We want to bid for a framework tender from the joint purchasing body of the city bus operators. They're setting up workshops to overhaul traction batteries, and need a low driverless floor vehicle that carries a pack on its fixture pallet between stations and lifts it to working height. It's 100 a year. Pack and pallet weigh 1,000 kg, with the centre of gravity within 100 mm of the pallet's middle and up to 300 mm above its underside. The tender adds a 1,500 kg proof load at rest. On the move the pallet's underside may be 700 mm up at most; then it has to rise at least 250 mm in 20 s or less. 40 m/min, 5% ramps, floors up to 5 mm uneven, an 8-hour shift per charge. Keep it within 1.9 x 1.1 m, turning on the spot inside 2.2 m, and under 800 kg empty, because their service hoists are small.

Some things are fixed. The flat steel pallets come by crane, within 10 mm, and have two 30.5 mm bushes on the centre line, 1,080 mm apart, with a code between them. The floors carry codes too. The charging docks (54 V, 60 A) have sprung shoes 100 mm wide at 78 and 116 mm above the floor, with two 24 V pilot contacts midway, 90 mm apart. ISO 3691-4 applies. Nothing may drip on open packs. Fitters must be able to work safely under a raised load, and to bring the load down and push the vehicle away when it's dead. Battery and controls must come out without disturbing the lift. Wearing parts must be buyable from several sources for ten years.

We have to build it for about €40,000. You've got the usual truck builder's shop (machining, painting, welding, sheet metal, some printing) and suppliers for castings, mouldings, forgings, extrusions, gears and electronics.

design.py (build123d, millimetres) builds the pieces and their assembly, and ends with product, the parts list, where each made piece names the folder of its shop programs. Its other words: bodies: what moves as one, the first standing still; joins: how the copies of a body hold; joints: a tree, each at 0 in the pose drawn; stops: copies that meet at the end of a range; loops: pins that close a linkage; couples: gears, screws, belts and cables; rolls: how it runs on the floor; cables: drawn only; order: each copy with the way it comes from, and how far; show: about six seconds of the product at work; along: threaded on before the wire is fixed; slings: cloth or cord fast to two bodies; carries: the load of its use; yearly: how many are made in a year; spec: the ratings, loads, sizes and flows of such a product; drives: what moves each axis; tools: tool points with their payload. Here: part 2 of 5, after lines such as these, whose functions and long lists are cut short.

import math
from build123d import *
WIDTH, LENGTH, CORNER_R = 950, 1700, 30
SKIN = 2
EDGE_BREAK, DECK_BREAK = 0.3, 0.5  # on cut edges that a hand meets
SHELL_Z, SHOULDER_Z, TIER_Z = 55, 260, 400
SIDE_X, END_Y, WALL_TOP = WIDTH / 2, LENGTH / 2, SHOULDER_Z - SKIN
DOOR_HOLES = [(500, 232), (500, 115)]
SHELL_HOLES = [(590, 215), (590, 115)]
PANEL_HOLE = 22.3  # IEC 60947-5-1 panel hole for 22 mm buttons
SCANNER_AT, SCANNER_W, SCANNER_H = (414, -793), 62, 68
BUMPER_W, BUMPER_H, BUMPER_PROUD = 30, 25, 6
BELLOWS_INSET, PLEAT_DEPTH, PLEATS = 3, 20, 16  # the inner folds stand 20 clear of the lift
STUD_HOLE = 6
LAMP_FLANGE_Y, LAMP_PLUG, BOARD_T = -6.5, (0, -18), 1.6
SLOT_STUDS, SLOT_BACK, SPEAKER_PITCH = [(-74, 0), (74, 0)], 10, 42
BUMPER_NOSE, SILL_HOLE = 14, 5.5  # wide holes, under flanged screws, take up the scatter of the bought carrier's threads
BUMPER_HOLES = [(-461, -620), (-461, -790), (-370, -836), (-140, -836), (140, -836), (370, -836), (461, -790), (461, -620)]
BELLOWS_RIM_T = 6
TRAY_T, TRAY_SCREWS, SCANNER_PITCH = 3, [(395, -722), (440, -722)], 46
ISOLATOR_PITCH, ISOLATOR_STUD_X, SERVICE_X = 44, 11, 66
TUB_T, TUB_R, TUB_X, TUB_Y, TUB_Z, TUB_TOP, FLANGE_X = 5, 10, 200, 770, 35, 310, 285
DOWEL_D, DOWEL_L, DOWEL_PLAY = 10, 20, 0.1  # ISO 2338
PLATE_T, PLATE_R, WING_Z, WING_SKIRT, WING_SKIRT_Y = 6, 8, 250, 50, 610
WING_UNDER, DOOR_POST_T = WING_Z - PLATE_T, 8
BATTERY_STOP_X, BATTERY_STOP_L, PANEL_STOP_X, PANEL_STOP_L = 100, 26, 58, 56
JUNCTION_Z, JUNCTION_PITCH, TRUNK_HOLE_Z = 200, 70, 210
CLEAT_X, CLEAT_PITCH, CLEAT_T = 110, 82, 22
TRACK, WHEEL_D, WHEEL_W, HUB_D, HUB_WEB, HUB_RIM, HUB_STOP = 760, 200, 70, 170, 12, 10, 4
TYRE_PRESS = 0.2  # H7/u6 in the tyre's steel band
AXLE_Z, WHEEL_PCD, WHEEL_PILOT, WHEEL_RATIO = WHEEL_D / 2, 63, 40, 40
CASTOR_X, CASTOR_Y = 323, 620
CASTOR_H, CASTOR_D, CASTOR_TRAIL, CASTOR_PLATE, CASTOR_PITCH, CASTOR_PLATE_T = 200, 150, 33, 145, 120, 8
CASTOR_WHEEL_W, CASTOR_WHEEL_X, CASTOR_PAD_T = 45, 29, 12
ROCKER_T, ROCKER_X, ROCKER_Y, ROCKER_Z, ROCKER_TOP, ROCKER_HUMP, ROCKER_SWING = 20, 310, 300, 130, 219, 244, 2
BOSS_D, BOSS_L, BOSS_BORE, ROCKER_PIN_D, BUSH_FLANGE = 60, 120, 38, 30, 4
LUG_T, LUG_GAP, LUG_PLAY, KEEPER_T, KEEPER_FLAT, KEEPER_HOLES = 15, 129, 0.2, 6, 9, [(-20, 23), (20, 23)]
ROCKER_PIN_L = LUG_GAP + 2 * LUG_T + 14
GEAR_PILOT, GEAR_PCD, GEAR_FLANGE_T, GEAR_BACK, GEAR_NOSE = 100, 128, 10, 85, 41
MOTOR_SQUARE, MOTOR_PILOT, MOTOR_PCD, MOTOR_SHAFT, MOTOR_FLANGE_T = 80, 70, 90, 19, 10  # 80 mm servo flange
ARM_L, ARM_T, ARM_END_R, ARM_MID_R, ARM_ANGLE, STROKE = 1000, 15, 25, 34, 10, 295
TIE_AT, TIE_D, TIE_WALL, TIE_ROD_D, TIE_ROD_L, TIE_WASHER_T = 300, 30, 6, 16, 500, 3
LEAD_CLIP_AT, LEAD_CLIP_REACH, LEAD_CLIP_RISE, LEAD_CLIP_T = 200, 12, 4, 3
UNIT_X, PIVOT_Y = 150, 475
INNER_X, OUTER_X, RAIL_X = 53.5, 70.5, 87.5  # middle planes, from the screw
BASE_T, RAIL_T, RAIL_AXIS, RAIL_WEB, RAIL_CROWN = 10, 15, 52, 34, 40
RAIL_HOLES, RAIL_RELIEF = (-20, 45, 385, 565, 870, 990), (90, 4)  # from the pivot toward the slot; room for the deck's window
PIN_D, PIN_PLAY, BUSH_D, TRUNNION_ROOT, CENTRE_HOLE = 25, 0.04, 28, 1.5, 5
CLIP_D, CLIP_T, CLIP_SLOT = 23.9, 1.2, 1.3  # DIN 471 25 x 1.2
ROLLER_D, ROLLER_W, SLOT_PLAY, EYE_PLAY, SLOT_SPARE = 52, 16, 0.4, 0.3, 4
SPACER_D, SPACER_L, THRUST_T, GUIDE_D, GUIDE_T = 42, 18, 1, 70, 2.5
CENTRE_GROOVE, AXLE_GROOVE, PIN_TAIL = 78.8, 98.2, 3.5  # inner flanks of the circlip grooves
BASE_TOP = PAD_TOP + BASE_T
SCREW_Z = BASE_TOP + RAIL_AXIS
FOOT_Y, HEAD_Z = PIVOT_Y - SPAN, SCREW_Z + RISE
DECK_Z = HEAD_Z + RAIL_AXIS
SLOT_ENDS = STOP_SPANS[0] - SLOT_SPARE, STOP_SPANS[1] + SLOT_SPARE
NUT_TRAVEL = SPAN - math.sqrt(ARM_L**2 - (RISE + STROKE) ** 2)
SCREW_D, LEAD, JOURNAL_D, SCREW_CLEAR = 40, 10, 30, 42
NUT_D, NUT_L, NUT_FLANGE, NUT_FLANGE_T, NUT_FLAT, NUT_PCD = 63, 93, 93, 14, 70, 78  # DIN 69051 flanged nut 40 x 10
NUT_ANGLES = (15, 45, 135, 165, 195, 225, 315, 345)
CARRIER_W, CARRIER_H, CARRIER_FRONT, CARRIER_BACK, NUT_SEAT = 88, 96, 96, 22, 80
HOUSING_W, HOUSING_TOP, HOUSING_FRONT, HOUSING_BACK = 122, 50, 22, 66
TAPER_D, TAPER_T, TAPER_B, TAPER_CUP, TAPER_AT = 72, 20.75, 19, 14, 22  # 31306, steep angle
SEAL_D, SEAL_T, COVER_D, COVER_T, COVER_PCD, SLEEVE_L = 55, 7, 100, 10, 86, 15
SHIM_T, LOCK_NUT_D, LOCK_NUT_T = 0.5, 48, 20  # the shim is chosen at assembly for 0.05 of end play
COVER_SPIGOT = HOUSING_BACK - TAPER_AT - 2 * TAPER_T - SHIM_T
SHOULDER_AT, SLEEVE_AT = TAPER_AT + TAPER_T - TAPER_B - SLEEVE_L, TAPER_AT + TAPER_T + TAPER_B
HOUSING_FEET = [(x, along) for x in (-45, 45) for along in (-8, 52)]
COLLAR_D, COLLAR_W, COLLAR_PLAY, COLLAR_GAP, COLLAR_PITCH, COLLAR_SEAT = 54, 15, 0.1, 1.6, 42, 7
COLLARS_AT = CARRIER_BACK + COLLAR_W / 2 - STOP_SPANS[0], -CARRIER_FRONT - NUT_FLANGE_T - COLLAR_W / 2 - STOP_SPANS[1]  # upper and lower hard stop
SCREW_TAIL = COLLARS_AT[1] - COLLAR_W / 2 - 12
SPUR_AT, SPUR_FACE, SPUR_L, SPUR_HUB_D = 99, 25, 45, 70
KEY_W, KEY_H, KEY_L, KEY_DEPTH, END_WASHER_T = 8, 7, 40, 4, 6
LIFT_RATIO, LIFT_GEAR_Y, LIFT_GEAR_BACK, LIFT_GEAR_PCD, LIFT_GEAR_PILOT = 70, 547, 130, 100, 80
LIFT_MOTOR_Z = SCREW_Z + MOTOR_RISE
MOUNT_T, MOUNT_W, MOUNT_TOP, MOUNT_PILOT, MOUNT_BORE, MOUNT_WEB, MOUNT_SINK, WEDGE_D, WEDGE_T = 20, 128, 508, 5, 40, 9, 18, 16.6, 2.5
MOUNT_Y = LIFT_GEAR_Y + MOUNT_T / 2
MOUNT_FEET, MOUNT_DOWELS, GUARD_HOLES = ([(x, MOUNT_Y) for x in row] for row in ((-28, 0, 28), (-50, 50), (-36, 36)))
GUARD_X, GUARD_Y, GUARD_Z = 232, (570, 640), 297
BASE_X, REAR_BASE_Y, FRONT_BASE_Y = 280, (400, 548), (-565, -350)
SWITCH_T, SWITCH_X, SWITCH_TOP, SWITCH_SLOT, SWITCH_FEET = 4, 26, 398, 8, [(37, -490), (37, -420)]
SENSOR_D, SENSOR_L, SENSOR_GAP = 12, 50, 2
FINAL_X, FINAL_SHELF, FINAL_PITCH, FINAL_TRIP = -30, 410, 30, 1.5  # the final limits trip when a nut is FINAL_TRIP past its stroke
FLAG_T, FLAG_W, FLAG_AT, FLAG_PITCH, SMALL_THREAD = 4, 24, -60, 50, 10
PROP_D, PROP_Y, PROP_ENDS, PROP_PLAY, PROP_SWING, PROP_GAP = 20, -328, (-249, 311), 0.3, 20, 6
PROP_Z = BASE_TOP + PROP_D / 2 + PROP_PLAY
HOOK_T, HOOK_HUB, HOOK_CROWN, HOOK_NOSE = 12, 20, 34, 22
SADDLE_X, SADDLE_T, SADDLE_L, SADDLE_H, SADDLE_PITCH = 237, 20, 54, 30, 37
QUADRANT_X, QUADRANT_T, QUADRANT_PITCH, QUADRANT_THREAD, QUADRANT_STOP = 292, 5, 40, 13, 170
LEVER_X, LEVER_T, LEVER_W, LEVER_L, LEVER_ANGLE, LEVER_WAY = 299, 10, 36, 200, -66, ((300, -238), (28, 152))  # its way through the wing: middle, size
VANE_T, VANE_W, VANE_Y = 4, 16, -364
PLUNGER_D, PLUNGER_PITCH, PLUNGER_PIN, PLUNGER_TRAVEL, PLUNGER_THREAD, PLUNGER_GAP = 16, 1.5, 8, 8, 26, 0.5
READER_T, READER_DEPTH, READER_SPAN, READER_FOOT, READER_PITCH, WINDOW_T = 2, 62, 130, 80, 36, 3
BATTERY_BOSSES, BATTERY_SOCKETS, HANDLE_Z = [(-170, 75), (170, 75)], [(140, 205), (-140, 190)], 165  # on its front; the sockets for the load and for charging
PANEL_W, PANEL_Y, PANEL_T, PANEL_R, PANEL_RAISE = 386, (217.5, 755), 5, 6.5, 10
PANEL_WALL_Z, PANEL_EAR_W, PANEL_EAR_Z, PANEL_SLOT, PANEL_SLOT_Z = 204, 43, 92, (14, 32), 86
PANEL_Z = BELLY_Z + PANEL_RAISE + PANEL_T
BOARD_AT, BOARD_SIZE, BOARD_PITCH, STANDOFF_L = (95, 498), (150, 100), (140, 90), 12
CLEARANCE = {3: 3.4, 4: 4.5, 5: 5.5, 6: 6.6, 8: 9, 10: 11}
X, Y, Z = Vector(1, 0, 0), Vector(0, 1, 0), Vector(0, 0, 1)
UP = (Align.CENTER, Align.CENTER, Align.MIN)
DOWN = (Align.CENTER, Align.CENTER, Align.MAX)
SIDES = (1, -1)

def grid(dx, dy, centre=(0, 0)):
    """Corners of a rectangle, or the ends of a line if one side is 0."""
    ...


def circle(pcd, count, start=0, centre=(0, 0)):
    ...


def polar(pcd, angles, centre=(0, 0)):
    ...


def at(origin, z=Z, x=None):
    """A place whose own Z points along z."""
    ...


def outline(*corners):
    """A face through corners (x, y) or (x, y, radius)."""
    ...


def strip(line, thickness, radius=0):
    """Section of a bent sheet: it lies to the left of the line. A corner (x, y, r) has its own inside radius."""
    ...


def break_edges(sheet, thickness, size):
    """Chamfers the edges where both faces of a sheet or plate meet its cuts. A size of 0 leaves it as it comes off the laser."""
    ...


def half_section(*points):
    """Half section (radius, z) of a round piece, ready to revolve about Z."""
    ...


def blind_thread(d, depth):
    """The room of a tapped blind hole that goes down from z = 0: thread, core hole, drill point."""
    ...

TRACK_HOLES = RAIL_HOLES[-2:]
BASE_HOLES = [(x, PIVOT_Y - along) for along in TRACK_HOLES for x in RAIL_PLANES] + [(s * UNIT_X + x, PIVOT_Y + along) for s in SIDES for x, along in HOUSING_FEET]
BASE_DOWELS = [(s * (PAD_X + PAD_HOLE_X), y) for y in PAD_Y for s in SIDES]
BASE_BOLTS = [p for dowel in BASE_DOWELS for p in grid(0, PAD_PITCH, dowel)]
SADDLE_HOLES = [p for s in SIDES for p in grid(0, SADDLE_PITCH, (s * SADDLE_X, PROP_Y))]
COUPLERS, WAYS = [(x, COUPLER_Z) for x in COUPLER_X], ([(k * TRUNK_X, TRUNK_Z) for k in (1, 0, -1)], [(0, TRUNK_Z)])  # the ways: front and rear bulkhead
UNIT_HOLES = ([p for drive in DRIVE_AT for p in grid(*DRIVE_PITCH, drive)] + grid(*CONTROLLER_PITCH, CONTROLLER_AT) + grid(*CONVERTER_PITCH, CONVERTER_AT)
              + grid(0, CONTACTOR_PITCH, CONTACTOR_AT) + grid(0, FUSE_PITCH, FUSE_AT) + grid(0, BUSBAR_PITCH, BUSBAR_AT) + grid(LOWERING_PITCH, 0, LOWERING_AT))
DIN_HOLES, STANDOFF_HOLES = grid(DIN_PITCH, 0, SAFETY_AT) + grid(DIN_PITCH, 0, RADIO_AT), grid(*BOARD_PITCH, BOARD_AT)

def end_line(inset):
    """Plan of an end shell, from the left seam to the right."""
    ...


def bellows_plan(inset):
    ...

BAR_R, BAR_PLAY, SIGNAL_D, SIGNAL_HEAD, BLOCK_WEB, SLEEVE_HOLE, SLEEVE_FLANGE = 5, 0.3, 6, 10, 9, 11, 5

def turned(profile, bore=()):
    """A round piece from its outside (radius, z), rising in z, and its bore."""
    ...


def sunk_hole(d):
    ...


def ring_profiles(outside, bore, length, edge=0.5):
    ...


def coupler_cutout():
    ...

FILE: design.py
def make_pivot_lug():
    """Each pair is welded on a mandrel; the bore's play takes up what the welds pull, and the lug rests on the pin."""
    top = WING_UNDER - ROCKER_Z
    with BuildPart() as lug:
        extrude(outline((-34, -34, 30), (34, -34, 30), (60, top), (-60, top)), amount=LUG_T)
        with Locations((0, -LUG_PLAY / 2)):
            Hole((ROCKER_PIN_D + LUG_PLAY) / 2)
        with Locations(KEEPER_HOLES):
            Hole(6 / 2)
    return lug.part


def make_door_post():
    """Takes the screws of a side door and of an end shell; the hood rests on it."""
    with BuildPart() as post:
        with BuildSketch():
            add(outline((480, 97, 10), (WING_SKIRT_Y - 5, 97, 10), (WING_SKIRT_Y - 5, WALL_TOP), (480, WALL_TOP)))
            with Locations((545, 160)):
                RectangleRounded(60, 64, 15, mode=Mode.SUBTRACT)
            with Locations(DOOR_HOLES, SHELL_HOLES):
                Circle(6 / 2, mode=Mode.SUBTRACT)
        extrude(amount=DOOR_POST_T / 2, both=True)
    return post.part


def make_panel():
    """Drawer for the electrics, and heat spreader for the drives. Its ears are bolted to the rear hatch, and its wall carries three plugs: it pulls out with nothing unwired."""
    (front, back), under, x, bend = PANEL_Y, PANEL_Z - PANEL_T, PANEL_W / 2, PANEL_R + PANEL_T
    wall = [(x, under), (x, PANEL_EAR_Z), (x - 12, PANEL_WALL_Z, 8)]
    with BuildPart() as panel:
        extrude(Plane.YZ * strip([(front, PANEL_WALL_Z), (front, under), (back, under)], PANEL_T, PANEL_R), amount=x, both=True)
        extrude(Plane.XZ * outline(*wall, *[(-p[0], *p[1:]) for p in wall[::-1]]), amount=TUB_Y, both=True, mode=Mode.INTERSECT)
        ear = strip([(back - bend, under), (TUB_Y, under), (TUB_Y, PANEL_EAR_Z)], PANEL_T, PANEL_R)
        for s in SIDES:
            extrude(Plane.YZ.offset(s * x) * ear, amount=PANEL_EAR_W, dir=-X * s)
        with BuildSketch(Plane.XZ.offset(-front)):
            with Locations(COUPLERS):
                add(coupler_cutout())
            with Locations(grid(2 * PANEL_STOP_X, 0, (0, PANEL_SLOT_Z))):
                RectangleRounded(*PANEL_SLOT, 2, align=(Align.CENTER, Align.MIN))
        extrude(amount=-PANEL_T, mode=Mode.SUBTRACT)
        with Locations(Plane.XZ.offset(-TUB_Y)), Locations(BATTERY_BOSSES):
            Hole(CLEARANCE[8] / 2, PANEL_T)
        for holes, d in ((UNIT_HOLES + DIN_HOLES, 4), (STANDOFF_HOLES, 3)):
            with Locations((0, 0, PANEL_Z)), Locations(holes):
                Hole(d / 2, PANEL_T)
    return panel.part


def make_distribution_board():
    with BuildPart() as board:
        Box(*BOARD_SIZE, BOARD_T, align=UP)
        with Locations(grid(*BOARD_PITCH)):
            Hole(3.2 / 2)
    return board.part


# ======================================================================== Running gear
GEAR_HOLES = circle(GEAR_PCD, 8, 22.5, (0, AXLE_Z))


def make_rocker_arm(edge=EDGE_BREAK):
    pad, seat = CASTOR_Y - CASTOR_PLATE / 2, CASTOR_H + CASTOR_PAD_T
    with BuildPart() as arm:
        with BuildSketch():
            add(outline((-75, 25, 75), (60, 25, 60), (ROCKER_Y, 75, 100), (500, 140, 40), (pad, CASTOR_H + 2), (pad, seat), (pad + 135, seat), (pad + 135, seat + 12),
                        (600, ROCKER_HUMP, 100), (530, ROCKER_HUMP, 40), (470, ROCKER_TOP, 40), (50, ROCKER_TOP, 40), (-75, 160, 75)))
            with Locations((0, AXLE_Z)):
                Circle(GEAR_PILOT / 2, mode=Mode.SUBTRACT)
            with Locations((ROCKER_Y, ROCKER_Z)):
                Circle(BOSS_D / 2 + 0.15, mode=Mode.SUBTRACT)
            for centre, size in (((172, 137), (140, 80)), ((420, 172), (120, 40))):
                with Locations(centre):
                    SlotOverall(*size, mode=Mode.SUBTRACT)
        extrude(amount=ROCKER_T / 2, both=True)
        break_edges(arm, ROCKER_T, edge)
        with Locations(GEAR_HOLES):
            Hole(8 / 2)
    return arm.part


def make_rocker_boss():
    return turned(*ring_profiles(BOSS_D, BOSS_BORE, BOSS_L, 1))


def make_castor_pad():
    with BuildPart() as pad:
        with BuildSketch():
            RectangleRounded(CASTOR_PLATE, CASTOR_PLATE, 10)
        extrude(amount=CASTOR_PAD_T)
        with Locations(grid(CASTOR_PITCH, CASTOR_PITCH)):
            Hole(10 / 2)
    return pad.part


def rocker_pin_profile():
    return ring_profiles(ROCKER_PIN_D - PIN_PLAY, 0, ROCKER_PIN_L, 1.5)[0]


KEEPER_SLOT = (LUG_GAP + 2 * LUG_T - 0.2, LUG_GAP + 2 * LUG_T + KEEPER_T + 0.2)


def make_rocker_pin():
    with BuildPart() as pin:
        revolve(half_section(*rocker_pin_profile(), (0, ROCKER_PIN_L), (0, 0)), Axis.Z)
        slot = outline((KEEPER_FLAT, KEEPER_SLOT[0], 0.5), (ROCKER_PIN_D, KEEPER_SLOT[0]), (ROCKER_PIN_D, KEEPER_SLOT[1]), (KEEPER_FLAT, KEEPER_SLOT[1], 0.5))
        extrude(Plane.YZ * slot, amount=ROCKER_PIN_D, both=True, mode=Mode.SUBTRACT)
    return pin.part


def make_keeper():
    with BuildPart() as keeper:
        extrude(outline((-32, KEEPER_FLAT + 0.2, 2), (32, KEEPER_FLAT + 0.2, 2), (32, 35, 5), (-32, 35, 5)), amount=KEEPER_T)
        with Locations(KEEPER_HOLES):
            Hole(CLEARANCE[6] / 2)
    return keeper.part


def hub_profiles():
    pilot, r, rim, end = WHEEL_PILOT / 2, (HUB_D + TYRE_PRESS) / 2, HUB_D / 2 - HUB_RIM, HUB_STOP + WHEEL_W
    outside = [(r + 1.5, 0), (r + 2, 0.5), (r + 2, HUB_STOP), (r, HUB_STOP), (r, end - 3), (r - 1, end)]
    return outside, [(pilot + 0.5, 0), (pilot, 0.5), (pilot, HUB_WEB), (rim - 4, HUB_WEB), (rim, HUB_WEB + 4), (rim, end - 1), (rim + 1, end)]


def make_wheel_hub():
    outside, bore = hub_profiles()
    with BuildPart() as hub:
        revolve(half_section(*outside, *bore[::-1]), Axis.Z)
        with Locations(circle(WHEEL_PCD, 6)):
            Hole(CLEARANCE[10] / 2)
    return hub.part


# ======================================================================== Lift
def make_scissor_arm():
    with BuildPart() as arm:
        with BuildSketch():
            lean = math.asin((ARM_MID_R - ARM_END_R) / (ARM_L / 2))
            crown, tip = ARM_MID_R / math.cos(lean), ARM_L / 2 + ARM_END_R
            end = crown - tip * math.tan(lean)
            add(outline((-tip, -end, ARM_END_R), (0, -crown, 2000), (tip, -end, ARM_END_R), (tip, end, ARM_END_R), (0, crown, 2000), (-tip, end, ARM_END_R)))
            with GridLocations(ARM_L / 2, 0, 3, 1):
                Circle(BUSH_D / 2, mode=Mode.SUBTRACT)
            with GridLocations(2 * LEAD_CLIP_AT, 0, 2, 1):  # tapped for cable clips
                Circle(5 / 2, mode=Mode.SUBTRACT)
            with Locations((TIE_AT, 0)):
                Circle(TIE_ROD_D / 2 + 0.5, mode=Mode.SUBTRACT)
        extrude(amount=ARM_T / 2, both=True)
    return arm.part


# A rod draws each set of four arms against three tubes once the pins are in, so that the eyes stay in line
TIE_TUBE_L, LONG_TIE_TUBE_L = (2 * (UNIT_X - plane) - ARM_T for plane in (OUTER_X, INNER_X))
OUTER_TIE_SPACER_L, INNER_TIE_SPACER_L = (2 * plane - ARM_T for plane in (OUTER_X, INNER_X))


def tie(length):
    with BuildPart() as tube:
        Cylinder(TIE_D / 2, length)
        Hole(TIE_D / 2 - TIE_WALL)
    return tube.part


def make_tie_tube():
    return tie(TIE_TUBE_L)


def make_long_tie_tube():
    return tie(LONG_TIE_TUBE_L)


def make_outer_tie_spacer():
    return tie(OUTER_TIE_SPACER_L)


def make_inner_tie_spacer():
    return tie(INNER_TIE_SPACER_L)


RAIL_THREAD, RAIL_CLAMPS = 17, [(x, -38) for x in (10, 260, 640, 800, 930)]  # the holes hold it for milling
TRACK_ENDS = SLOT_ENDS[0] - 42, SLOT_ENDS[1] + 42


def roller_slot():
    """Longer than the roller's way between the hard stops."""
    with Locations((sum(SLOT_ENDS) / 2, SLOT_PLAY / 2)):
        SlotCenterToCenter(SLOT_ENDS[1] - SLOT_ENDS[0], ROLLER_D + SLOT_PLAY, mode=Mode.SUBTRACT)


def foot_threads(holes):
    with Locations([at((x, -RAIL_AXIS, 0), -Y) for x in holes]):
        add(blind_thread(8, RAIL_THREAD), mode=Mode.SUBTRACT)


def make_lift_rail():
    """Under the deck: pivot at the origin, roller slot along +X. The eye rests on its pin, with play for the scatter of the deck's screws."""
    (near, far), web = TRACK_ENDS, RAIL_WEB - RAIL_AXIS
    with BuildPart() as rail:
        with BuildSketch():
            add(outline((-36, -RAIL_AXIS, 2), (far, -RAIL_AXIS, 2), (far, RAIL_CROWN, 36), (near, RAIL_CROWN, 36), (near - 12, web, 20), (60, web, 20), (24, 32, 28), (-36, 32, 30)))
            with Locations((0, EYE_PLAY / 2)):
                Circle((PIN_D + EYE_PLAY) / 2, mode=Mode.SUBTRACT)
            with Locations((PIVOT_Y, -RAIL_AXIS)):
                RectangleRounded(RAIL_RELIEF[0], 2 * RAIL_RELIEF[1], 3, mode=Mode.SUBTRACT)
            with Locations(RAIL_CLAMPS):
                Circle(CLEARANCE[6] / 2, mode=Mode.SUBTRACT)
            roller_slot()
        extrude(amount=RAIL_T / 2, both=True)
        foot_threads(RAIL_HOLES)
    return rail.part


def make_roller_track():
    """On the front base; its origin is the fixed pivot, as the rail's."""
    near, far = TRACK_ENDS
    with BuildPart() as track:
        with BuildSketch():
            add(outline((near, -RAIL_AXIS, 2), (far, -RAIL_AXIS, 2), (far, RAIL_CROWN, 36), (near, RAIL_CROWN, 36)))
            roller_slot()
        extrude(amount=RAIL_T / 2, both=True)
        foot_threads(TRACK_HOLES)
    return track.part


def make_guide_washer():
    """Overlaps the slot as a flange does, so that rails and tracks take the side forces, and the ball nuts none."""
    with BuildPart() as washer:
        Cylinder(GUIDE_D / 2, GUIDE_T, align=UP)
        Hole((PIN_D + 0.2) / 2)
    return washer.part


def on_plate(holes, span):
    return [p for p in holes if span[0] < p[1] < span[1]]


def base_plate(span, rear_edge, holes):
    """It lies on two pads, with a dowel in each. rear_edge: the right half of that edge, from the side to the middle."""
    right = [(BASE_X, span[0], 12), *rear_edge]
    with BuildPart() as plate:
        with BuildSketch():
            add(outline(*right, *[(-p[0], *p[1:]) for p in right[::-1]]))
            for spots, d in ((on_plate(BASE_BOLTS, span), CLEARANCE[10]), (on_plate(BASE_DOWELS, span), DOWEL_D + DOWEL_PLAY), *holes):
                with Locations(spots):
                    Circle(d / 2, mode=Mode.SUBTRACT)
        extrude(amount=BASE_T)
        with Locations([at(p, -Z) for p in on_plate(BASE_HOLES, span)]):
            sunk_hole(8)
    return plate.part


def make_rear_base():
    """A tongue carries the motor mount."""
    edge, x = REAR_BASE_Y[1], MOUNT_W / 2 + 4
    return base_plate(REAR_BASE_Y, [(BASE_X, edge, 12), (x, edge, 8), (x, MOUNT_Y + MOUNT_T / 2 + 2, 4)], [(MOUNT_FEET, CLEARANCE[8]), (MOUNT_DOWELS, DOWEL_D + DOWEL_PLAY)])


QUADRANT_HOLES = [(QUADRANT_X, y, BASE_T / 2) for _, y in grid(0, QUADRANT_PITCH, (0, PROP_Y))]


def make_front_base():
    """Two ears carry the prop, and the right one's edge its quadrant."""
    edge, x, near, far = FRONT_BASE_Y[1], SADDLE_X - SADDLE_T / 2 + 2, PROP_Y - 32, PROP_Y + 30
    ear = [(BASE_X, near - 12, 10), (QUADRANT_X, near, 4), (QUADRANT_X, far, 4), (x, far, 4), (x, edge, 2)]
    with BuildPart() as base:
        add(base_plate(FRONT_BASE_Y, ear, [(SWITCH_FEET, 6), (SADDLE_HOLES, 8)]))
        with Locations([at(p, X) for p in QUADRANT_HOLES]):
            add(blind_thread(5, QUADRANT_THREAD), mode=Mode.SUBTRACT)
    return base.part


NUT_HOLES = polar(NUT_PCD, [a + 90 for a in NUT_ANGLES])
HOUSING_NIPPLE, NUT_NIPPLE = at((0, -HOUSING_TOP, TAPER_AT + TAPER_T), -Y), at((0, -NUT_FLANGE / 2, -NUT_FLANGE_T / 2), -Y)


def trunnions(width, groove):
    """Two journals along X, in one piece with a block of that width; they are ground between their centre holes."""
    r, flank, end = (PIN_D - PIN_PLAY) / 2, width / 2, groove + PIN_TAIL
    root = [(0, flank - 1), (r + 3, flank - 1), (r + 3, flank), (r, flank, TRUNNION_ROOT)]
    centre = [(CENTRE_HOLE / 2, end), (0, end - CENTRE_HOLE / 2 / math.tan(math.radians(30)))]
    journal = Solid.revolve(half_section(*root, *pin_end(groove), *centre), 360, Axis.Z)
    return [Rot(0, 90 * s, 0) * journal for s in SIDES]


FLAG_HOLES = [(x, -CARRIER_H / 2, FLAG_AT) for x, _ in grid(FLAG_PITCH, 0)]


def make_nut_carrier():
    """Trunnion block of a ball nut; Z runs along the screw."""
    with BuildPart() as carrier:
        with Locations((0, 0, -CARRIER_FRONT)):
            Box(CARRIER_W, CARRIER_H, CARRIER_FRONT + CARRIER_BACK, align=UP)
        add(trunnions(CARRIER_W, AXLE_GROOVE))
        with Locations(at((0, 0, -CARRIER_FRONT), -Z)):
            CounterBoreHole(SCREW_CLEAR / 2, NUT_D / 2, NUT_SEAT)
            Cone(NUT_D / 2, NUT_D / 2 + 0.5, 0.5, align=DOWN, mode=Mode.SUBTRACT)
            with Locations(NUT_HOLES):
                add(blind_thread(8, 18), mode=Mode.SUBTRACT)
        with Locations([at(p, -Y) for p in FLAG_HOLES]):
            add(blind_thread(5, SMALL_THREAD), mode=Mode.SUBTRACT)
    return carrier.part


def make_thrust_housing():
    """Takes the screw's pull and hands it straight to the outer arms by its trunnions; Z runs along the screw, the foot is at +Y."""
    with BuildPart() as housing:
        extrude(Plane.XY.offset(-HOUSING_FRONT) * outline((-HOUSING_W / 2, -HOUSING_TOP), (HOUSING_W / 2, -HOUSING_TOP), (HOUSING_W / 2, RAIL_AXIS), (-HOUSING_W / 2, RAIL_AXIS)), amount=HOUSING_FRONT + HOUSING_BACK)
        seal = TAPER_AT - SEAL_T - 1
        revolve(half_section((0, -HOUSING_FRONT), (SCREW_CLEAR / 2, -HOUSING_FRONT), (SCREW_CLEAR / 2, seal), (SEAL_D / 2, seal), (SEAL_D / 2, TAPER_AT), (TAPER_D / 2, TAPER_AT),
                             (TAPER_D / 2, HOUSING_BACK - 0.5), (TAPER_D / 2 + 0.5, HOUSING_BACK), (0, HOUSING_BACK)), Axis.Z, mode=Mode.SUBTRACT)
        add(trunnions(HOUSING_W, CENTRE_GROOVE))
        with Locations((0, 0, HOUSING_BACK)), Locations(circle(COVER_PCD, 4, 45)):
            add(blind_thread(6, 12), mode=Mode.SUBTRACT)
        with Locations([at((x, RAIL_AXIS, along), Y) for x, along in HOUSING_FEET]):
            add(blind_thread(8, RAIL_THREAD), mode=Mode.SUBTRACT)
        with Locations(HOUSING_NIPPLE):  # grease goes in between the two cups
            Hole(6 / 2, HOUSING_TOP)
    return housing.part


def cover_profiles():
    """The flange stands on z = 0 and the spigot rises from it."""
    r, spigot, top = COVER_D / 2, (TAPER_D - 0.06) / 2, COVER_T + COVER_SPIGOT
    floor = COVER_T - SEAL_T
    return [(r - 1, 0), (r, 1), (r, COVER_T), (spigot, COVER_T), (spigot, top - 0.5), (spigot - 0.5, top)], [(24, 0), (24, floor), (SEAL_D / 2, floor), (SEAL_D / 2, top - 1), (SEAL_D / 2 + 1, top)]


def make_bearing_cover():
    outside, bore = cover_profiles()
    with BuildPart() as cover:
        revolve(half_section(*outside, *bore[::-1]), Axis.Z)
        with Locations(circle(COVER_PCD, 4, 45)):
            Hole(CLEARANCE[6] / 2)
    return cover.part


SLEEVE, ARM_SPACER = (SCREW_D, JOURNAL_D + 0.05, SLEEVE_L), (SPACER_D, PIN_D + 0.2, SPACER_L)


def make_seal_sleeve():
    """One on each side of the taper bearings, as a plain track for the seal's lip."""
    return turned(*ring_profiles(*SLEEVE))


def make_arm_spacer():
    return turned(*ring_profiles(*ARM_SPACER))


def make_end_washer():
    """Clamps a keyed gear against its shoulder."""
    with BuildPart() as washer:
        Cylinder(20, END_WASHER_T, align=UP)
        Hole(CLEARANCE[8] / 2)
    return washer.part


def pin_end(groove):
    """A pin's outside from the inner flank of its circlip groove to its chamfered end."""
    r, end = (PIN_D - PIN_PLAY) / 2, groove + PIN_TAIL
    return [(r, groove), (CLIP_D / 2, groove), (CLIP_D / 2, groove + CLIP_SLOT), (r, groove + CLIP_SLOT), (r, end - 0.8), (r - 0.8, end)]


def through_pin_profile(groove):
    return [(r, -z) for r, z in pin_end(groove)[::-1]] + pin_end(groove)


def make_centre_pin():
    return turned(through_pin_profile(CENTRE_GROOVE))


def make_head_pin():
    return turned(through_pin_profile(AXLE_GROOVE))


MOUNT_HOLES, DOWEL_HOLE = circle(LIFT_GEAR_PCD, 4), DOWEL_L - BASE_T + 3


def mount_outline():
    """About the motor's axis."""
    right = [(MOUNT_W / 2, BASE_TOP - LIFT_MOTOR_Z), (MOUNT_W / 2, 20, 30), (46, MOUNT_TOP - LIFT_MOTOR_Z, 4)]
    return outline(*right, *[(-p[0], *p[1:]) for p in right[::-1]])


def make_motor_mount():
    """The gearbox lies on z = 0. That face, the pilot and the foot are machined square to each other, and two dowels set the gears' centres."""
    on_edge = lambda spots, z, way: [at((x, z - LIFT_MOTOR_Z, -MOUNT_T / 2), way) for x, _ in spots]
    with BuildPart() as mount:
        extrude(mount_outline(), amount=-MOUNT_T)
        CounterBoreHole(MOUNT_BORE / 2, LIFT_GEAR_PILOT / 2, MOUNT_PILOT)
        Cone(LIFT_GEAR_PILOT / 2, LIFT_GEAR_PILOT / 2 + 0.5, 0.5, align=DOWN, mode=Mode.SUBTRACT)
        with Locations([at((*p, -MOUNT_T), -Z) for p in MOUNT_HOLES]):
            CounterBoreHole(CLEARANCE[8] / 2, MOUNT_SINK / 2, MOUNT_T - MOUNT_WEB)
        with Locations(on_edge(MOUNT_FEET, BASE_TOP, -Y)):
            add(blind_thread(8, RAIL_THREAD), mode=Mode.SUBTRACT)
        with Locations(on_edge(MOUNT_DOWELS, BASE_TOP, -Y)):
            Hole(DOWEL_D / 2, DOWEL_HOLE)
        with Locations(on_edge(GUARD_HOLES, MOUNT_TOP, Y)):
            add(blind_thread(5, SMALL_THREAD), mode=Mode.SUBTRACT)
    return mount.part


def make_gear_guard():
    """Keeps fingers and the bellows' fabric out of the gears, and their grease off the electrics."""
    lip, back = GUARD_Y
    with BuildPart() as guard:
        extrude(Plane.YZ * strip([(LIFT_GEAR_Y, MOUNT_TOP), (back, MOUNT_TOP), (back, GUARD_Z), (lip, GUARD_Z)], SKIN, SKIN), amount=GUARD_X, both=True)
        with Locations((0, 0, MOUNT_TOP + SKIN)), Locations(GUARD_HOLES):
            Hole(CLEARANCE[5] / 2, SKIN)
    return guard.part


SWITCH_Y = (FOOT_Y - PIN_D / 2, FOOT_Y + NUT_TRAVEL + PIN_D / 2, VANE_Y)  # a trunnion's rim reaches a sensor's middle at each end of the stroke; the third sees the stowed prop
FLAG_Z, FLAG_FRONT, FLAG_L = SCREW_Z + CARRIER_H / 2, FLAG_AT - FLAG_W / 2, NUT_TRAVEL + FINAL_PITCH + 2 * FINAL_TRIP
FINALS = [(FINAL_X, FOOT_Y + FLAG_FRONT + NUT_TRAVEL + FINAL_TRIP + k * FINAL_PITCH) for k in (0, 1)]  # upper and lower final limit

def make_switch_bracket():
    """Each sensor is set along its slot and clamped between two nuts; the shelf carries the final limits."""
    start, end, back = SWITCH_Y[0] - 18, SWITCH_Y[-1] + 18, SWITCH_X - SWITCH_T
    with BuildPart() as bracket:
        extrude(Plane.XZ.offset(-start) * strip([(back, SWITCH_TOP), (back, BASE_TOP), (SWITCH_FEET[0][0] + 8, BASE_TOP)], SWITCH_T, SWITCH_T), amount=end - start, dir=Y)
        shelf = strip([(SWITCH_X, SWITCH_TOP - 1), (SWITCH_X, FINAL_SHELF), (FINAL_X - 13, FINAL_SHELF)], SWITCH_T, SWITCH_T)
        extrude(Plane.XZ.offset(18 - FINALS[0][1]) * shelf, amount=FINAL_PITCH + 2 * 18, dir=Y)
        with BuildSketch(Plane.YZ.offset(SWITCH_X)):
            with Locations([(y, SCREW_Z) for y in SWITCH_Y]):
                SlotCenterToCenter(SWITCH_SLOT, SENSOR_D + 0.5)
        extrude(amount=-SWITCH_T, mode=Mode.SUBTRACT)
        with BuildSketch(Plane.XY.offset(FINAL_SHELF)):
            with Locations(FINALS):
                SlotCenterToCenter(SWITCH_SLOT, SENSOR_D + 0.5, rotation=90)
        extrude(amount=-SWITCH_T, mode=Mode.SUBTRACT)
        with Locations((0, 0, BASE_TOP + SWITCH_T)), Locations(SWITCH_FEET):
            Hole(CLEARANCE[6] / 2, SWITCH_T)
    return bracket.part


def make_limit_flag():
    """On the left nut carrier. Its bar covers both final limits through the whole stroke, and leaves one of them beyond either end; so does a flag that is lost."""
    heel, inner, outer = -FLAG_PITCH / 2 - 10, UNIT_X + FINAL_X - FLAG_W / 2, UNIT_X + FINAL_X + FLAG_W / 2
    with BuildPart() as flag:
        extrude(outline((heel, FLAG_FRONT, 4), (outer, FLAG_FRONT, 1), (outer, FLAG_FRONT + FLAG_L, 1), (inner, FLAG_FRONT + FLAG_L, 1), (inner, FLAG_FRONT + FLAG_W, 4), (heel, FLAG_FRONT + FLAG_W, 4)), amount=FLAG_T)
        with Locations(grid(FLAG_PITCH, 0, (0, FLAG_AT))):
            Hole(CLEARANCE[5] / 2)
    return flag.part


# The prop: two hooks on one shaft. With the deck up and the right side door off, its lever is unlatched and swung back, and latches again with a hook over the spacer of each
# nut carrier. Nobody reaches into the lift for this. The pull of the sinking deck draws the hooks shut: 1.2 kN each with the deck empty, an eighth of what they bear.
PROP_BORE = PROP_D + PROP_PLAY
HOOK_SEAT = (FOOT_Y + NUT_TRAVEL - PROP_GAP - PROP_Y, SCREW_Z - PROP_Z)
INDEX_HOLES, INDEX_HOLE_D = polar(2 * LEVER_L, (LEVER_ANGLE, LEVER_ANGLE + PROP_SWING)), PLUNGER_PIN + 0.1
LEVER_STOPS = polar(2 * QUADRANT_STOP, [LEVER_ANGLE + PROP_SWING / 2 + s * (PROP_SWING / 2 + math.degrees(math.asin((LEVER_W + 10) / 2 / QUADRANT_STOP))) for s in (-1, 1)])
SADDLE_SCREWS = [(x, SADDLE_H, 0) for x, _ in grid(SADDLE_PITCH, 0)]
QUADRANT_SCREWS = grid(QUADRANT_PITCH, 0, (0, BASE_TOP - BASE_T / 2 - PROP_Z))


def make_prop_shaft():
    with BuildPart() as shaft:
        Cylinder(PROP_D / 2, PROP_ENDS[1] - PROP_ENDS[0], align=UP)
    return shaft.part


def make_prop_hook():
    """Drawn as set, about its shaft."""
    (x, y), r = HOOK_SEAT, SPACER_D / 2 + 0.5
    tip, heel, crown = y - 3, x + 2 * PROP_GAP + r, y + r + HOOK_CROWN
    upper, lower = polar(2 * HOOK_HUB - 0.2, (33, 229))
    back = [upper, (heel + 12, crown, 40), (x - r - HOOK_NOSE, crown, 45), (x - r - HOOK_NOSE, tip, 10)]
    throat = [(x - r, tip, 2), (x - r, y + r, r), (heel, y + r, r), (heel, HOOK_HUB, 15), lower]
    with BuildPart() as hook:
        with BuildSketch():
            add(outline(*back, *throat))
            Circle(HOOK_HUB)
        extrude(amount=HOOK_T / 2, both=True)
        Hole(PROP_BORE / 2)
    return hook.part


def make_prop_lever():
    with BuildPart() as lever:
        with BuildSketch():
            SlotCenterPoint((LEVER_L / 2, 0), (LEVER_L, 0), LEVER_W)
        extrude(amount=LEVER_T)
        Hole(PROP_BORE / 2)
        with Locations((LEVER_L, 0)):
            Hole(PLUNGER_D / 2)
    return lever.part


VANE_L, VANE_ANGLE = math.hypot(VANE_Y - PROP_Y, SCREW_Z - PROP_Z), math.degrees(math.atan2(SCREW_Z - PROP_Z, VANE_Y - PROP_Y))


def make_prop_vane():
    """Covers a sensor only while the prop is stowed."""
    with BuildPart() as vane:
        with BuildSketch():
            Circle(PROP_D / 2 + 6)
            SlotCenterPoint((VANE_L / 2, 0), (VANE_L, 0), VANE_W)
        extrude(amount=VANE_T)
        Hole(PROP_BORE / 2)
    return vane.part


def make_prop_saddle():
    """Holds the shaft down on the front base, and takes a hook's pull."""
    axis = PROP_Z - BASE_TOP
    with BuildPart() as saddle:
        with BuildSketch():
            add(outline((-SADDLE_L / 2, 0), (SADDLE_L / 2, 0), (SADDLE_L / 2, SADDLE_H, 1), (-SADDLE_L / 2, SADDLE_H, 1)))
            SlotCenterPoint((0, 0), (0, axis), PROP_D + 2 * PROP_PLAY, mode=Mode.SUBTRACT)
        extrude(amount=SADDLE_T / 2, both=True)
        with Locations([at(p, Y) for p in SADDLE_SCREWS]):
            Hole(CLEARANCE[8] / 2)
    return saddle.part


def make_prop_quadrant():
    """About the shaft: a hole for the plunger in each position, and a stop screw beyond it."""
    with BuildPart() as quadrant:
        with BuildSketch():
            add(outline((-31, -4, 4), (-31, -26, 4), (28, -95, 20), (34, -176, 10), (84, -204, 15), (160, -150, 15), (146, -94, 10), (31, -4, 4)))
            Circle(PROP_D / 2 + 2, mode=Mode.SUBTRACT)
            for holes, d in ((INDEX_HOLES, INDEX_HOLE_D), (LEVER_STOPS, 6)):
                with Locations(holes):
                    Circle(d / 2, mode=Mode.SUBTRACT)
        extrude(amount=QUADRANT_T)
        with Locations((0, 0, QUADRANT_T)), Locations(QUADRANT_SCREWS):
            sunk_hole(5)
    return quadrant.part


# ======================================================================== Bought units
def make_bellows():
    """Coated fabric, pleated over stiffeners, with a cuff at each end."""
    high, cuff, fold = DECK_Z - TIER_Z - 2 * BELLOWS_RIM_T, 1, 2.5
    pleats = [((fold - PLEAT_DEPTH) * (k % 2), k * high / (2 * PLEATS)) for k in range(1, 2 * PLEATS)]
    outside = [(0, 0), (0, cuff), (-10, cuff), *pleats, (-10, high - cuff), (0, high - cuff), (0, high)]
    inside = [(x - fold, z) for x, z in [(-10, 0), *pleats, (-10, high)]]
    plan = RectangleRounded(*bellows_plan(0)).wire()
    with BuildPart() as bellows:
        sweep(Plane(plan @ 0, x_dir=(plan % 0).cross(Z), z_dir=-(plan % 0)) * outline(*outside, *inside[::-1]), plan)
    return bellows.part


def make_bumper():
    """The sensing rubber nose faces outward; the carrier behind it is mitred at the corners and tapped from the top, z = 0."""
    outer, bend, joint = end_line(-BUMPER_PROUD), CORNER_R + BUMPER_PROUD, BUMPER_NOSE - BUMPER_PROUD
    on_nose = lambda edge: edge.geom_type == GeomType.CIRCLE or abs(edge.center().X) > SIDE_X or edge.center().Y < -END_Y
    with BuildPart() as bumper:
        extrude(outline(outer[0], (*outer[1], bend), (*outer[2], bend), outer[3], *end_line(BUMPER_W - BUMPER_PROUD)[::-1]), amount=-BUMPER_H)
        for face, radius in ((0, 10), (-1, 5)):
            fillet(bumper.faces().sort_by(Axis.Z)[face].edges().filter_by(on_nose), radius)
        extrude(Plane.XY.offset(-BUMPER_H) * strip(end_line(joint), 1, CORNER_R - joint - 1), amount=1, mode=Mode.SUBTRACT)
        with Locations(BUMPER_HOLES):
            Hole(4 / 2, 8)
    return bumper.part


def make_scanner():
    with BuildPart() as scanner:
        with BuildSketch():
            RectangleRounded(SCANNER_W, SCANNER_W, 8)
        extrude(amount=26)
        r = SCANNER_W / 2
        revolve(half_section((0, 26), (r - 5, 26), (r - 1, 56), (r, 56), (r, SCANNER_H, 5), (0, SCANNER_H)), Axis.Z)
        Cylinder(7, 12, align=DOWN)  # M12 plug
        with Locations(grid(SCANNER_PITCH, SCANNER_PITCH)):
            Hole(3 / 2, 7)
    return scanner.part


def make_stop_body():
    with BuildPart() as body:
        revolve(half_section((0, -13), (11, -13), (11, 0), (14.75, 0), (14.75, 11, 1.2), (9.2, 11), (9.2, 5), (0, 5)), Axis.Z)
    return body.part


def make_stop_head():
    with BuildPart() as head:
        revolve(half_section((0, 10), (9, 10), (9, 20), (20, 20, 1.5), (20, 39, 9.5), (0, 39)), Axis.Z)
    return head.part


def make_legend(d):
    return turned([(d / 2, 0), (d / 2, 1)], [(PANEL_HOLE / 2, 0), (PANEL_HOLE / 2, 1)])


BUTTON_PANEL = 2


def make_button_nut():
    """The panel's front is z = 0."""
    with BuildPart() as nut:
        with Locations((0, 0, -BUTTON_PANEL)):
            Cylinder(14.5, 6, align=DOWN)
        with PolarLocations(14.5, 12):
            Hole(1.4)
        Hole(11)
    return nut.part


def make_stop_contacts():
    with BuildPart() as contacts:
        with Locations((0, 0, -13)):
            Box(29.5, 29.5, 6, align=DOWN)
        with Locations((0, 0, -19)), GridLocations(10, 0, 2, 1):
            Box(9.7, 38, 28, align=DOWN)
    return contacts.part


def make_reset_button():
    with BuildPart() as button:
        revolve(half_section((0, -32), (8, -32), (8, -22), (11, -22), (11, 0), (15, 0), (15, 4, 1.5), (11, 4), (11, 3), (10.5, 3), (10.5, 4.5), (0, 5)), Axis.Z)
    return button.part


def make_release_switch():
    with BuildPart() as switch:
        revolve(half_section((0, -34), (9, -34), (9, -22), (11, -22), (11, 0), (15, 0), (15, 5, 1.5), (10, 5), (10, 12, 1), (0, 12)), Axis.Z)
        with Locations((0, 0, 12)):
            Box(2.5, 9, 16, align=DOWN, mode=Mode.SUBTRACT)  # keyhole
    return switch.part


def make_service_socket():
    with BuildPart() as socket:
        revolve(half_section((0, -34), (9, -34), (9, -22), (11, -22), (11, 0), (15, 0), (15, 3), (13, 3), (13, 16, 2), (0, 16)), Axis.Z)
    return socket.part


def make_speaker():
    with BuildPart() as speaker:
        with BuildSketch():
            RectangleRounded(53, 53, 6)
        extrude(amount=-2)
        revolve(half_section((0, 0), (24, 0), (24, -2), (15, -14), (17, -14), (17, -26), (0, -26)), Axis.Z)
        Cone(6, 22, 8, align=DOWN, mode=Mode.SUBTRACT)
        with Locations(grid(SPEAKER_PITCH, SPEAKER_PITCH)):
            Hole(1.7)
    return speaker.part


def make_antenna():
    with BuildPart() as antenna:
        with BuildSketch():
            RectangleRounded(53, 53, 6)
        extrude(amount=-2)
        Cylinder(22, 12, align=DOWN)
        Cylinder(4, 26, align=DOWN)
        with Locations(grid(SPEAKER_PITCH, SPEAKER_PITCH)):
            Hole(1.7)
    return antenna.part


JUNCTION_PORTS, JUNCTION_DEEP, JUNCTION_REACH = (-27, -9, 9, 27), 15, 58
TRUNK_PORT, TRUNK_PORT_R, TRUNK_DEEP = -24, 13, 44


def make_junction_box():
    """On the end shell's studs, so that one plug frees the shell."""
    with BuildPart() as box:
        with BuildSketch():
            RectangleRounded(96, 76, 6)
        extrude(amount=2 * JUNCTION_DEEP)
        with Locations([at((0, y, JUNCTION_DEEP), X) for y in JUNCTION_PORTS]):
            Cylinder(7, 2 * JUNCTION_REACH)
        with Locations((0, TRUNK_PORT)):  # the trunk's angled plug
            Cylinder(TRUNK_PORT_R, TRUNK_DEEP + 10, align=UP)
        with Locations((0, 0, 2 * JUNCTION_DEEP)), Locations(grid(JUNCTION_PITCH, 0)):
            CounterBoreHole(STUD_HOLE / 2, 6.5, 2 * JUNCTION_DEEP - BLOCK_WEB)
    return box.part


def make_cleat():
    """Grips four leads in rubber inserts."""
    with BuildPart() as cleat:
        with BuildSketch():
            RectangleRounded(16, CLEAT_PITCH + 16, 3)
        extrude(amount=CLEAT_T)
        with Locations([at((0, y, JUNCTION_DEEP), X) for y in JUNCTION_PORTS]):
            Hole(2.1)
        with Locations((0, 0, CLEAT_T)), Locations(grid(0, CLEAT_PITCH)):
            CounterBoreHole(STUD_HOLE / 2, 6.5, CLEAT_T - BLOCK_WEB)
    return cleat.part


def make_isolator():
    """Front-mounted battery switch; its two studs reach through the bracket's window."""
    with BuildPart() as switch:
        with BuildSketch():
            RectangleRounded(60, 60, 8)
        extrude(amount=BLOCK_WEB)
        Cylinder(17, 18, align=UP)
        Box(44, 10, 28, align=UP)
        with Locations(grid(2 * ISOLATOR_STUD_X, 0)):
            Cylinder(7, 16, align=DOWN)
        with Locations(grid(ISOLATOR_PITCH, ISOLATOR_PITCH)):
            Hole(CLEARANCE[5] / 2)
    return switch.part


def make_cable_lug():
    with BuildPart() as lug:
        with BuildSketch():
            SlotCenterPoint((-6, 0), (0, 0), 12)
        extrude(amount=2)
        with Locations((-12, 0, 0)):
            Cylinder(5.5, 20, align=UP)
        Hole(3.2)
    return lug.part


def make_reader():
    """Camera with ring light; its back is z = 0 and it looks along -Z."""
    with BuildPart() as reader:
        with BuildSketch():
            RectangleRounded(50, 70, 6)
        extrude(amount=-40)
        Cylinder(20, 52, align=DOWN)
        with Locations((0, 0, -52)):
            Hole(9, 3)
        Cylinder(7, 12, align=UP)
        with Locations(at((0, 0, -20), X)):  # sockets for the pallet sensors
            Cylinder(5, 62)
        with Locations(grid(READER_PITCH, READER_PITCH)):
            Hole(4 / 2, 9)
    return reader.part


def make_sensor(d):
    return turned([(4, -SENSOR_L), (4, 8 - SENSOR_L), (d / 2, 8 - SENSOR_L), (d / 2, -0.5), (d / 2 - 0.5, 0)])


def make_tyre():
    band = HUB_D / 2 + 4
    with BuildPart() as tyre:
        revolve(half_section((HUB_D / 2, 0), (band, 0), (WHEEL_D / 2, 2, 4), (WHEEL_D / 2, WHEEL_W - 2, 4), (band, WHEEL_W), (HUB_D / 2, WHEEL_W)), Axis.Z)
    return tyre.part


def make_castor_plate():
    with BuildPart() as plate:
        with BuildSketch():
            RectangleRounded(CASTOR_PLATE, CASTOR_PLATE, 12)
        extrude(amount=-CASTOR_PLATE_T)
        revolve(half_section((0, 0), (52, 0), (52, -16), (15, -16), (15, -30), (30, -30), (30, -38), (0, -38)), Axis.Z)  # upper race, kingpin, lower race
        with Locations(grid(CASTOR_PITCH, CASTOR_PITCH)):
            Hole(CLEARANCE[10] / 2)
    return plate.part


CASTOR_AXLE = CASTOR_D / 2 - CASTOR_H


def make_castor_fork():
    with BuildPart() as fork:
        revolve(half_section((15.05, -16.05), (55, -16.05), (55, -46, 4), (0, -46), (0, -39), (31, -39), (31, -29.95), (15.05, -29.95)), Axis.Z)
        extrude(Plane.YZ * outline((-40, -45), (CASTOR_TRAIL - 22, CASTOR_AXLE - 22, 16), (CASTOR_TRAIL + 22, CASTOR_AXLE - 22, 16), (48, -45)), amount=CASTOR_WHEEL_X - CASTOR_WHEEL_W / 2 - 0.2, both=True)
        with Locations(at((0, CASTOR_TRAIL, CASTOR_AXLE), X)):
            Cylinder(8.5, 2 * CASTOR_WHEEL_X + CASTOR_WHEEL_W + 8)
            with Locations([(0, 0, s * (CASTOR_WHEEL_X + CASTOR_WHEEL_W / 2 + 2.2)) for s in SIDES]):
                Cylinder(14, 4)
    return fork.part


def make_castor_wheel():
    r, w = CASTOR_D / 2, CASTOR_WHEEL_W / 2
    half = [(8.55, w), (24, w), (27, w - 5), (r - 17, w - 5), (r - 14, w), (r, w, 4)]
    with BuildPart() as wheel:
        revolve(half_section(*half, *[(p[0], -p[1], *p[2:]) for p in half[::-1]]), Axis.Z)
    return wheel.part


MOTOR_HOLES, MOTOR_PLUG_H = circle(MOTOR_PCD, 4, 45), 58
MOTOR_PLUGS = (18, 52)  # encoder plug and power plug, from the tail


def make_motor_case(length):
    """Flange on z = 0; behind it the stator, then the brake, then the encoder cap."""
    with BuildPart() as case:
        with BuildSketch():
            RectangleRounded(MOTOR_SQUARE, MOTOR_SQUARE, 5)
        extrude(amount=-MOTOR_FLANGE_T)
        with BuildSketch():
            RectangleRounded(MOTOR_SQUARE, 50, 3)
            RectangleRounded(50, MOTOR_SQUARE, 3)
            Circle(38)
        extrude(amount=34 - length)
        Cylinder(37, length, align=DOWN)
        Cylinder(MOTOR_PILOT / 2 - 0.02, 3, align=UP)
        with Locations([at((0, 0, z - length), Y) for z in MOTOR_PLUGS]):
            Cylinder(10, MOTOR_PLUG_H, align=UP)
        revolve(half_section(*[(r and r + 0.05, z + (0.05 if z > -30 else -0.05)) for r, z in rotor_profile(length)]), Axis.Z, mode=Mode.SUBTRACT)
        with Locations(MOTOR_HOLES):
            Hole(CLEARANCE[6] / 2, MOTOR_FLANGE_T)
    return case.part


def rotor_profile(length):
    r = MOTOR_SHAFT / 2
    return [(0, 35), (r, 35), (r, -22), (22, -22), (22, 66 - length), (r, 66 - length), (r, 8 - length), (0, 8 - length)]


def make_motor_rotor(length):
    with BuildPart() as rotor:
        revolve(half_section(*rotor_profile(length)), Axis.Z)
        with BuildSketch(Plane.YZ):
            with Locations((0, 21)):
                SlotOverall(25, MOTOR_KEY, rotation=90)  # DIN 6885 key 6 x 6 x 25
        extrude(amount=MOTOR_SHAFT / 2 + 2.5)
    return rotor.part


MOTOR_KEY, SUN_R, SUN_IN, CARRIER_AT = 6, 7, 16, 60  # from the motor's flange to the planet carrier


def make_gear_input():
    """Keyed hub and sun shaft; the motor's flange is z = 0."""
    with BuildPart() as hub:
        revolve(half_section((MOTOR_SHAFT / 2, 6), (16, 6), (16, 42), (SUN_R, 42), (SUN_R, CARRIER_AT + SUN_IN), (0, CARRIER_AT + SUN_IN), (0, 36), (MOTOR_SHAFT / 2, 36)), Axis.Z)
        Box(MOTOR_SHAFT / 2 + 2.8, MOTOR_KEY, 36, align=(Align.MIN, Align.CENTER, Align.MIN), mode=Mode.SUBTRACT)
    return hub.part


def planet_carrier(back, radius):
    """The start of an output's half section, with the room for the sun."""
    start = CARRIER_AT - back
    return [(0, start + SUN_IN + 0.1), (SUN_R + 0.1, start + SUN_IN + 0.1), (SUN_R + 0.1, start), (radius, start)]


def gear_case(back, outside, room):
    """Planetary gearbox case with its motor adaptor at z = -back."""
    with BuildPart() as case:
        revolve(half_section((0, 22 - back), *outside, (0, outside[-1][1])), Axis.Z)
        with BuildSketch(Plane.XY.offset(-back)):
            RectangleRounded(MOTOR_SQUARE, MOTOR_SQUARE, 5)
        extrude(amount=22)
        inside = [(0, 0), (MOTOR_PILOT / 2, 0), (MOTOR_PILOT / 2, 4), (13, 4), (13, 5.95), (16.05, 5.95), (16.05, 42.05), (SUN_R + 0.05, 42.05), (SUN_R + 0.05, CARRIER_AT - 0.05)]
        revolve(half_section(*[(r, z - back) for r, z in inside], *room, (0, room[-1][1])), Axis.Z, mode=Mode.SUBTRACT)
        with Locations((0, 0, -back)), Locations(MOTOR_HOLES):
            Hole(6 / 2, 14)
    return case.part


def make_wheel_gear_case():
    start, pilot = CARRIER_AT - 0.05 - GEAR_BACK, GEAR_PILOT / 2 - 0.02
    outside = [(54, 22 - GEAR_BACK), (54, -GEAR_FLANGE_T), (72.5, -GEAR_FLANGE_T), (72.5, 0), (pilot, 0), (pilot, 37), (pilot - 1, 38)]
    with BuildPart() as case:
        add(gear_case(GEAR_BACK, outside, [(45.05, start), (45.05, 10.05), (42.55, 10.05), (42.55, 38)]))
        with Locations(circle(GEAR_PCD, 8, 22.5)):
            Hole(CLEARANCE[8] / 2)
    return case.part


def make_wheel_gear_output():
    pilot = WHEEL_PILOT / 2 - 0.02
    with BuildPart() as output:
        revolve(half_section(*planet_carrier(GEAR_BACK, 45), (45, 10), (42.5, 10), (42.5, GEAR_NOSE), (pilot, GEAR_NOSE), (pilot, GEAR_NOSE + 7), (pilot - 1, GEAR_NOSE + 8), (0, GEAR_NOSE + 8)), Axis.Z)
        with Locations((0, 0, GEAR_NOSE)), Locations(circle(WHEEL_PCD, 6)):
            Hole(10 / 2, 18)
    return output.part


def make_lift_gear_case():
    start, pilot = CARRIER_AT - 0.05 - LIFT_GEAR_BACK, LIFT_GEAR_PILOT / 2
    outside = [(57.5, 22 - LIFT_GEAR_BACK), (57.5, 0), (pilot, 0), (pilot, 3.5), (pilot - 0.5, 4)]
    with BuildPart() as case:
        add(gear_case(LIFT_GEAR_BACK, outside, [(40.05, start), (40.05, -29.95), (17.55, -29.95), (17.55, 4)]))
        with Locations(circle(LIFT_GEAR_PCD, 4)):
            Hole(8 / 2, 16)
    return case.part


SHAFT_L = SPUR_L - 1
GEAR_SHOULDER = PIVOT_Y + SPUR_AT - LIFT_GEAR_Y


def drive_end(shoulder):
    """Cuts a DIN 6885 keyway and the end's M8 hole into a 25 mm shaft end that starts at z = shoulder."""
    with BuildPart() as cutter:
        with Locations((0, 0, shoulder)):
            add(make_key())
        with Locations((0, 0, shoulder + SHAFT_L)):
            Cylinder(4, 20, align=DOWN)
    return cutter.part


def make_lift_gear_output():
    end, r = GEAR_SHOULDER + SHAFT_L, PIN_D / 2
    with BuildPart() as output:
        revolve(half_section(*planet_carrier(LIFT_GEAR_BACK, 40), (40, -30), (17.5, -30), (17.5, GEAR_SHOULDER), (r, GEAR_SHOULDER), (r, end - 1), (r - 1, end), (0, end)), Axis.Z)
        add(drive_end(GEAR_SHOULDER), mode=Mode.SUBTRACT)
    return output.part


COLLAR_GROOVES = [(COLLARS_AT[1] - COLLAR_W / 2, COLLARS_AT[1] + COLLAR_W / 2 + COLLAR_PLAY), (COLLARS_AT[0] - COLLAR_W / 2 - COLLAR_PLAY, COLLARS_AT[0] + COLLAR_W / 2)]


def make_ball_screw():
    """Cut to length and machined to order, the bearing seats to k6; z = 0 is the plane of the fixed pivots. Its tail is free, so that it follows the nut without side force."""
    end, r, k6, crest, journal = SPUR_AT + SHAFT_L, PIN_D / 2, 0.008, SCREW_D / 2, JOURNAL_D / 2
    grooves = [p for start, stop in COLLAR_GROOVES for p in ((crest, start), (journal, start), (journal, stop), (crest, stop))]
    fixed = [(journal + k6, SHOULDER_AT), (journal + k6, SLEEVE_AT - 1), (journal, SLEEVE_AT), (journal, SPUR_AT), (r, SPUR_AT), (r, end - 1), (r - 1, end), (0, end)]
    with BuildPart() as screw:
        revolve(half_section((0, SCREW_TAIL), (crest - 2, SCREW_TAIL), (crest, SCREW_TAIL + 2), *grooves, (crest, SHOULDER_AT - 1), (crest - 1, SHOULDER_AT), *fixed), Axis.Z)
        add(drive_end(SPUR_AT), mode=Mode.SUBTRACT)
    return screw.part


def make_collar_half(tapped):
    """Two halves are clamped into a groove of the screw; a nut that overruns meets them squarely."""
    way = -1 if tapped else 1
    with BuildPart() as half:
        with BuildSketch():
            Circle(COLLAR_D / 2)
            Circle(JOURNAL_D / 2, mode=Mode.SUBTRACT)
            with Locations((0, way * (COLLAR_GAP + COLLAR_D) / 2)):
                Rectangle(COLLAR_D, COLLAR_D, mode=Mode.INTERSECT)
        extrude(amount=COLLAR_W / 2, both=True)
        with Locations([at((x, COLLAR_D / 2, 0), Y) for x, _ in grid(COLLAR_PITCH, 0)]):
            Hole(6 / 2) if tapped else CounterBoreHole(CLEARANCE[6] / 2, 5.25, COLLAR_D / 2 - COLLAR_SEAT)
    return half.part


def make_grease_nipple():
    with BuildPart() as nipple:
        with BuildSketch():
            RegularPolygon(3.5, 6, major_radius=False)
        extrude(amount=3)
        revolve(half_section((0, -5.5), (3, -5.5), (3, 0), (2.2, 3), (2.2, 5.5), (3.25, 7.5, 1.5), (2, 10), (0, 10)), Axis.Z)
    return nipple.part


def make_ball_nut():
    """The flange seats on z = 0."""
    with BuildPart() as nut:
        with BuildSketch():
            Circle(NUT_FLANGE / 2)
            Rectangle(NUT_FLAT, NUT_FLANGE + 1, mode=Mode.INTERSECT)
        extrude(amount=-NUT_FLANGE_T)
        Cylinder(NUT_D / 2 - 0.02, NUT_L - NUT_FLANGE_T, align=UP)
        Hole(SCREW_D / 2 + 0.03)
        with Locations(NUT_HOLES):
            Hole(CLEARANCE[8] / 2)
        with Locations(NUT_NIPPLE):
            Hole(6 / 2, 8)
    return nut.part


TAPER_COUNT, TAPER_ANGLE, TAPER_LEAN, TAPER_APEX, TAPER_SLANT = 15, 28.8, 24.8, -47.1, 62.6


def make_taper_cup():
    slope = math.tan(math.radians(TAPER_ANGLE))
    with BuildPart() as cup:
        revolve(half_section((0.04 - TAPER_APEX * slope, 0), (TAPER_D / 2, 0, 1.5), (TAPER_D / 2, TAPER_CUP), (0.04 + (TAPER_CUP - TAPER_APEX) * slope, TAPER_CUP)), Axis.Z)
    return cup.part


def make_taper_cone():
    half = math.radians(TAPER_ANGLE - TAPER_LEAN)
    slope, long, front = math.tan(math.radians(TAPER_LEAN) - half), 0.68 * TAPER_B, TAPER_T - TAPER_B
    low, high = TAPER_T - 0.87 * TAPER_B, TAPER_T - 0.19 * TAPER_B
    r_low, r_high = ((z - TAPER_APEX) * slope + 0.05 for z in (low, high))
    with BuildPart() as cone:
        revolve(half_section((JOURNAL_D / 2, front), (r_low + 1.2, front), (r_low + 1.2, low), (r_low, low), (r_high, high), (r_high + 3.5, high), (r_high + 3.5, TAPER_T), (JOURNAL_D / 2, TAPER_T, 1.5)), Axis.Z)
        with Locations([Rot(0, 0, 360 * k / TAPER_COUNT) * Pos(0, 0, TAPER_APEX) * Rot(0, TAPER_LEAN, 0) * Pos(0, 0, TAPER_SLANT) for k in range(TAPER_COUNT)]):
            Cone((TAPER_SLANT - long / 2) * math.tan(half), (TAPER_SLANT + long / 2) * math.tan(half), long)
    return cone.part


def make_ring(outside, bore, width, edge=0.3):
    """Bearing ring, washer or spacer, standing on z = 0."""
    return turned(*ring_profiles(outside, bore, width, edge))


def make_shaft_seal():
    r, lip = SEAL_D / 2, SCREW_D / 2 + 0.02
    return turned([(r - 0.5, 0), (r, 0.5), (r, SEAL_T)], [(lip + 1.5, 0), (lip + 1.5, 3), (lip, 5), (lip + 1, 6.5), (lip + 3, 6.5), (lip + 3, 2), (r - 2, 2), (r - 2, SEAL_T)])


def make_lock_nut():
    r = LOCK_NUT_D / 2
    with BuildPart() as nut:
        revolve(half_section((JOURNAL_D / 2, 0), (20, 0), (r, 2), (r, LOCK_NUT_T - 1), (r - 1, LOCK_NUT_T), (JOURNAL_D / 2, LOCK_NUT_T)), Axis.Z)
        with Locations([at((x, y, LOCK_NUT_T / 2), Vector(x, y).normalized(), Z) for x, y in circle(LOCK_NUT_D, 6)]):  # for the pin spanner
            Hole(2.15, 5)
    return nut.part


def make_flanged_bush(bore, outside, length, flange, thick, mouth=0.5):
    """The flange seats on z = 0 and the body goes down."""
    return turned([(outside / 2 - 0.4, thick - length), (outside / 2, thick - length + 0.8), (outside / 2, 0), (flange / 2, 0), (flange / 2, thick)], [(bore / 2, thick - length), (bore / 2, thick - mouth), (bore / 2 + mouth, thick)])
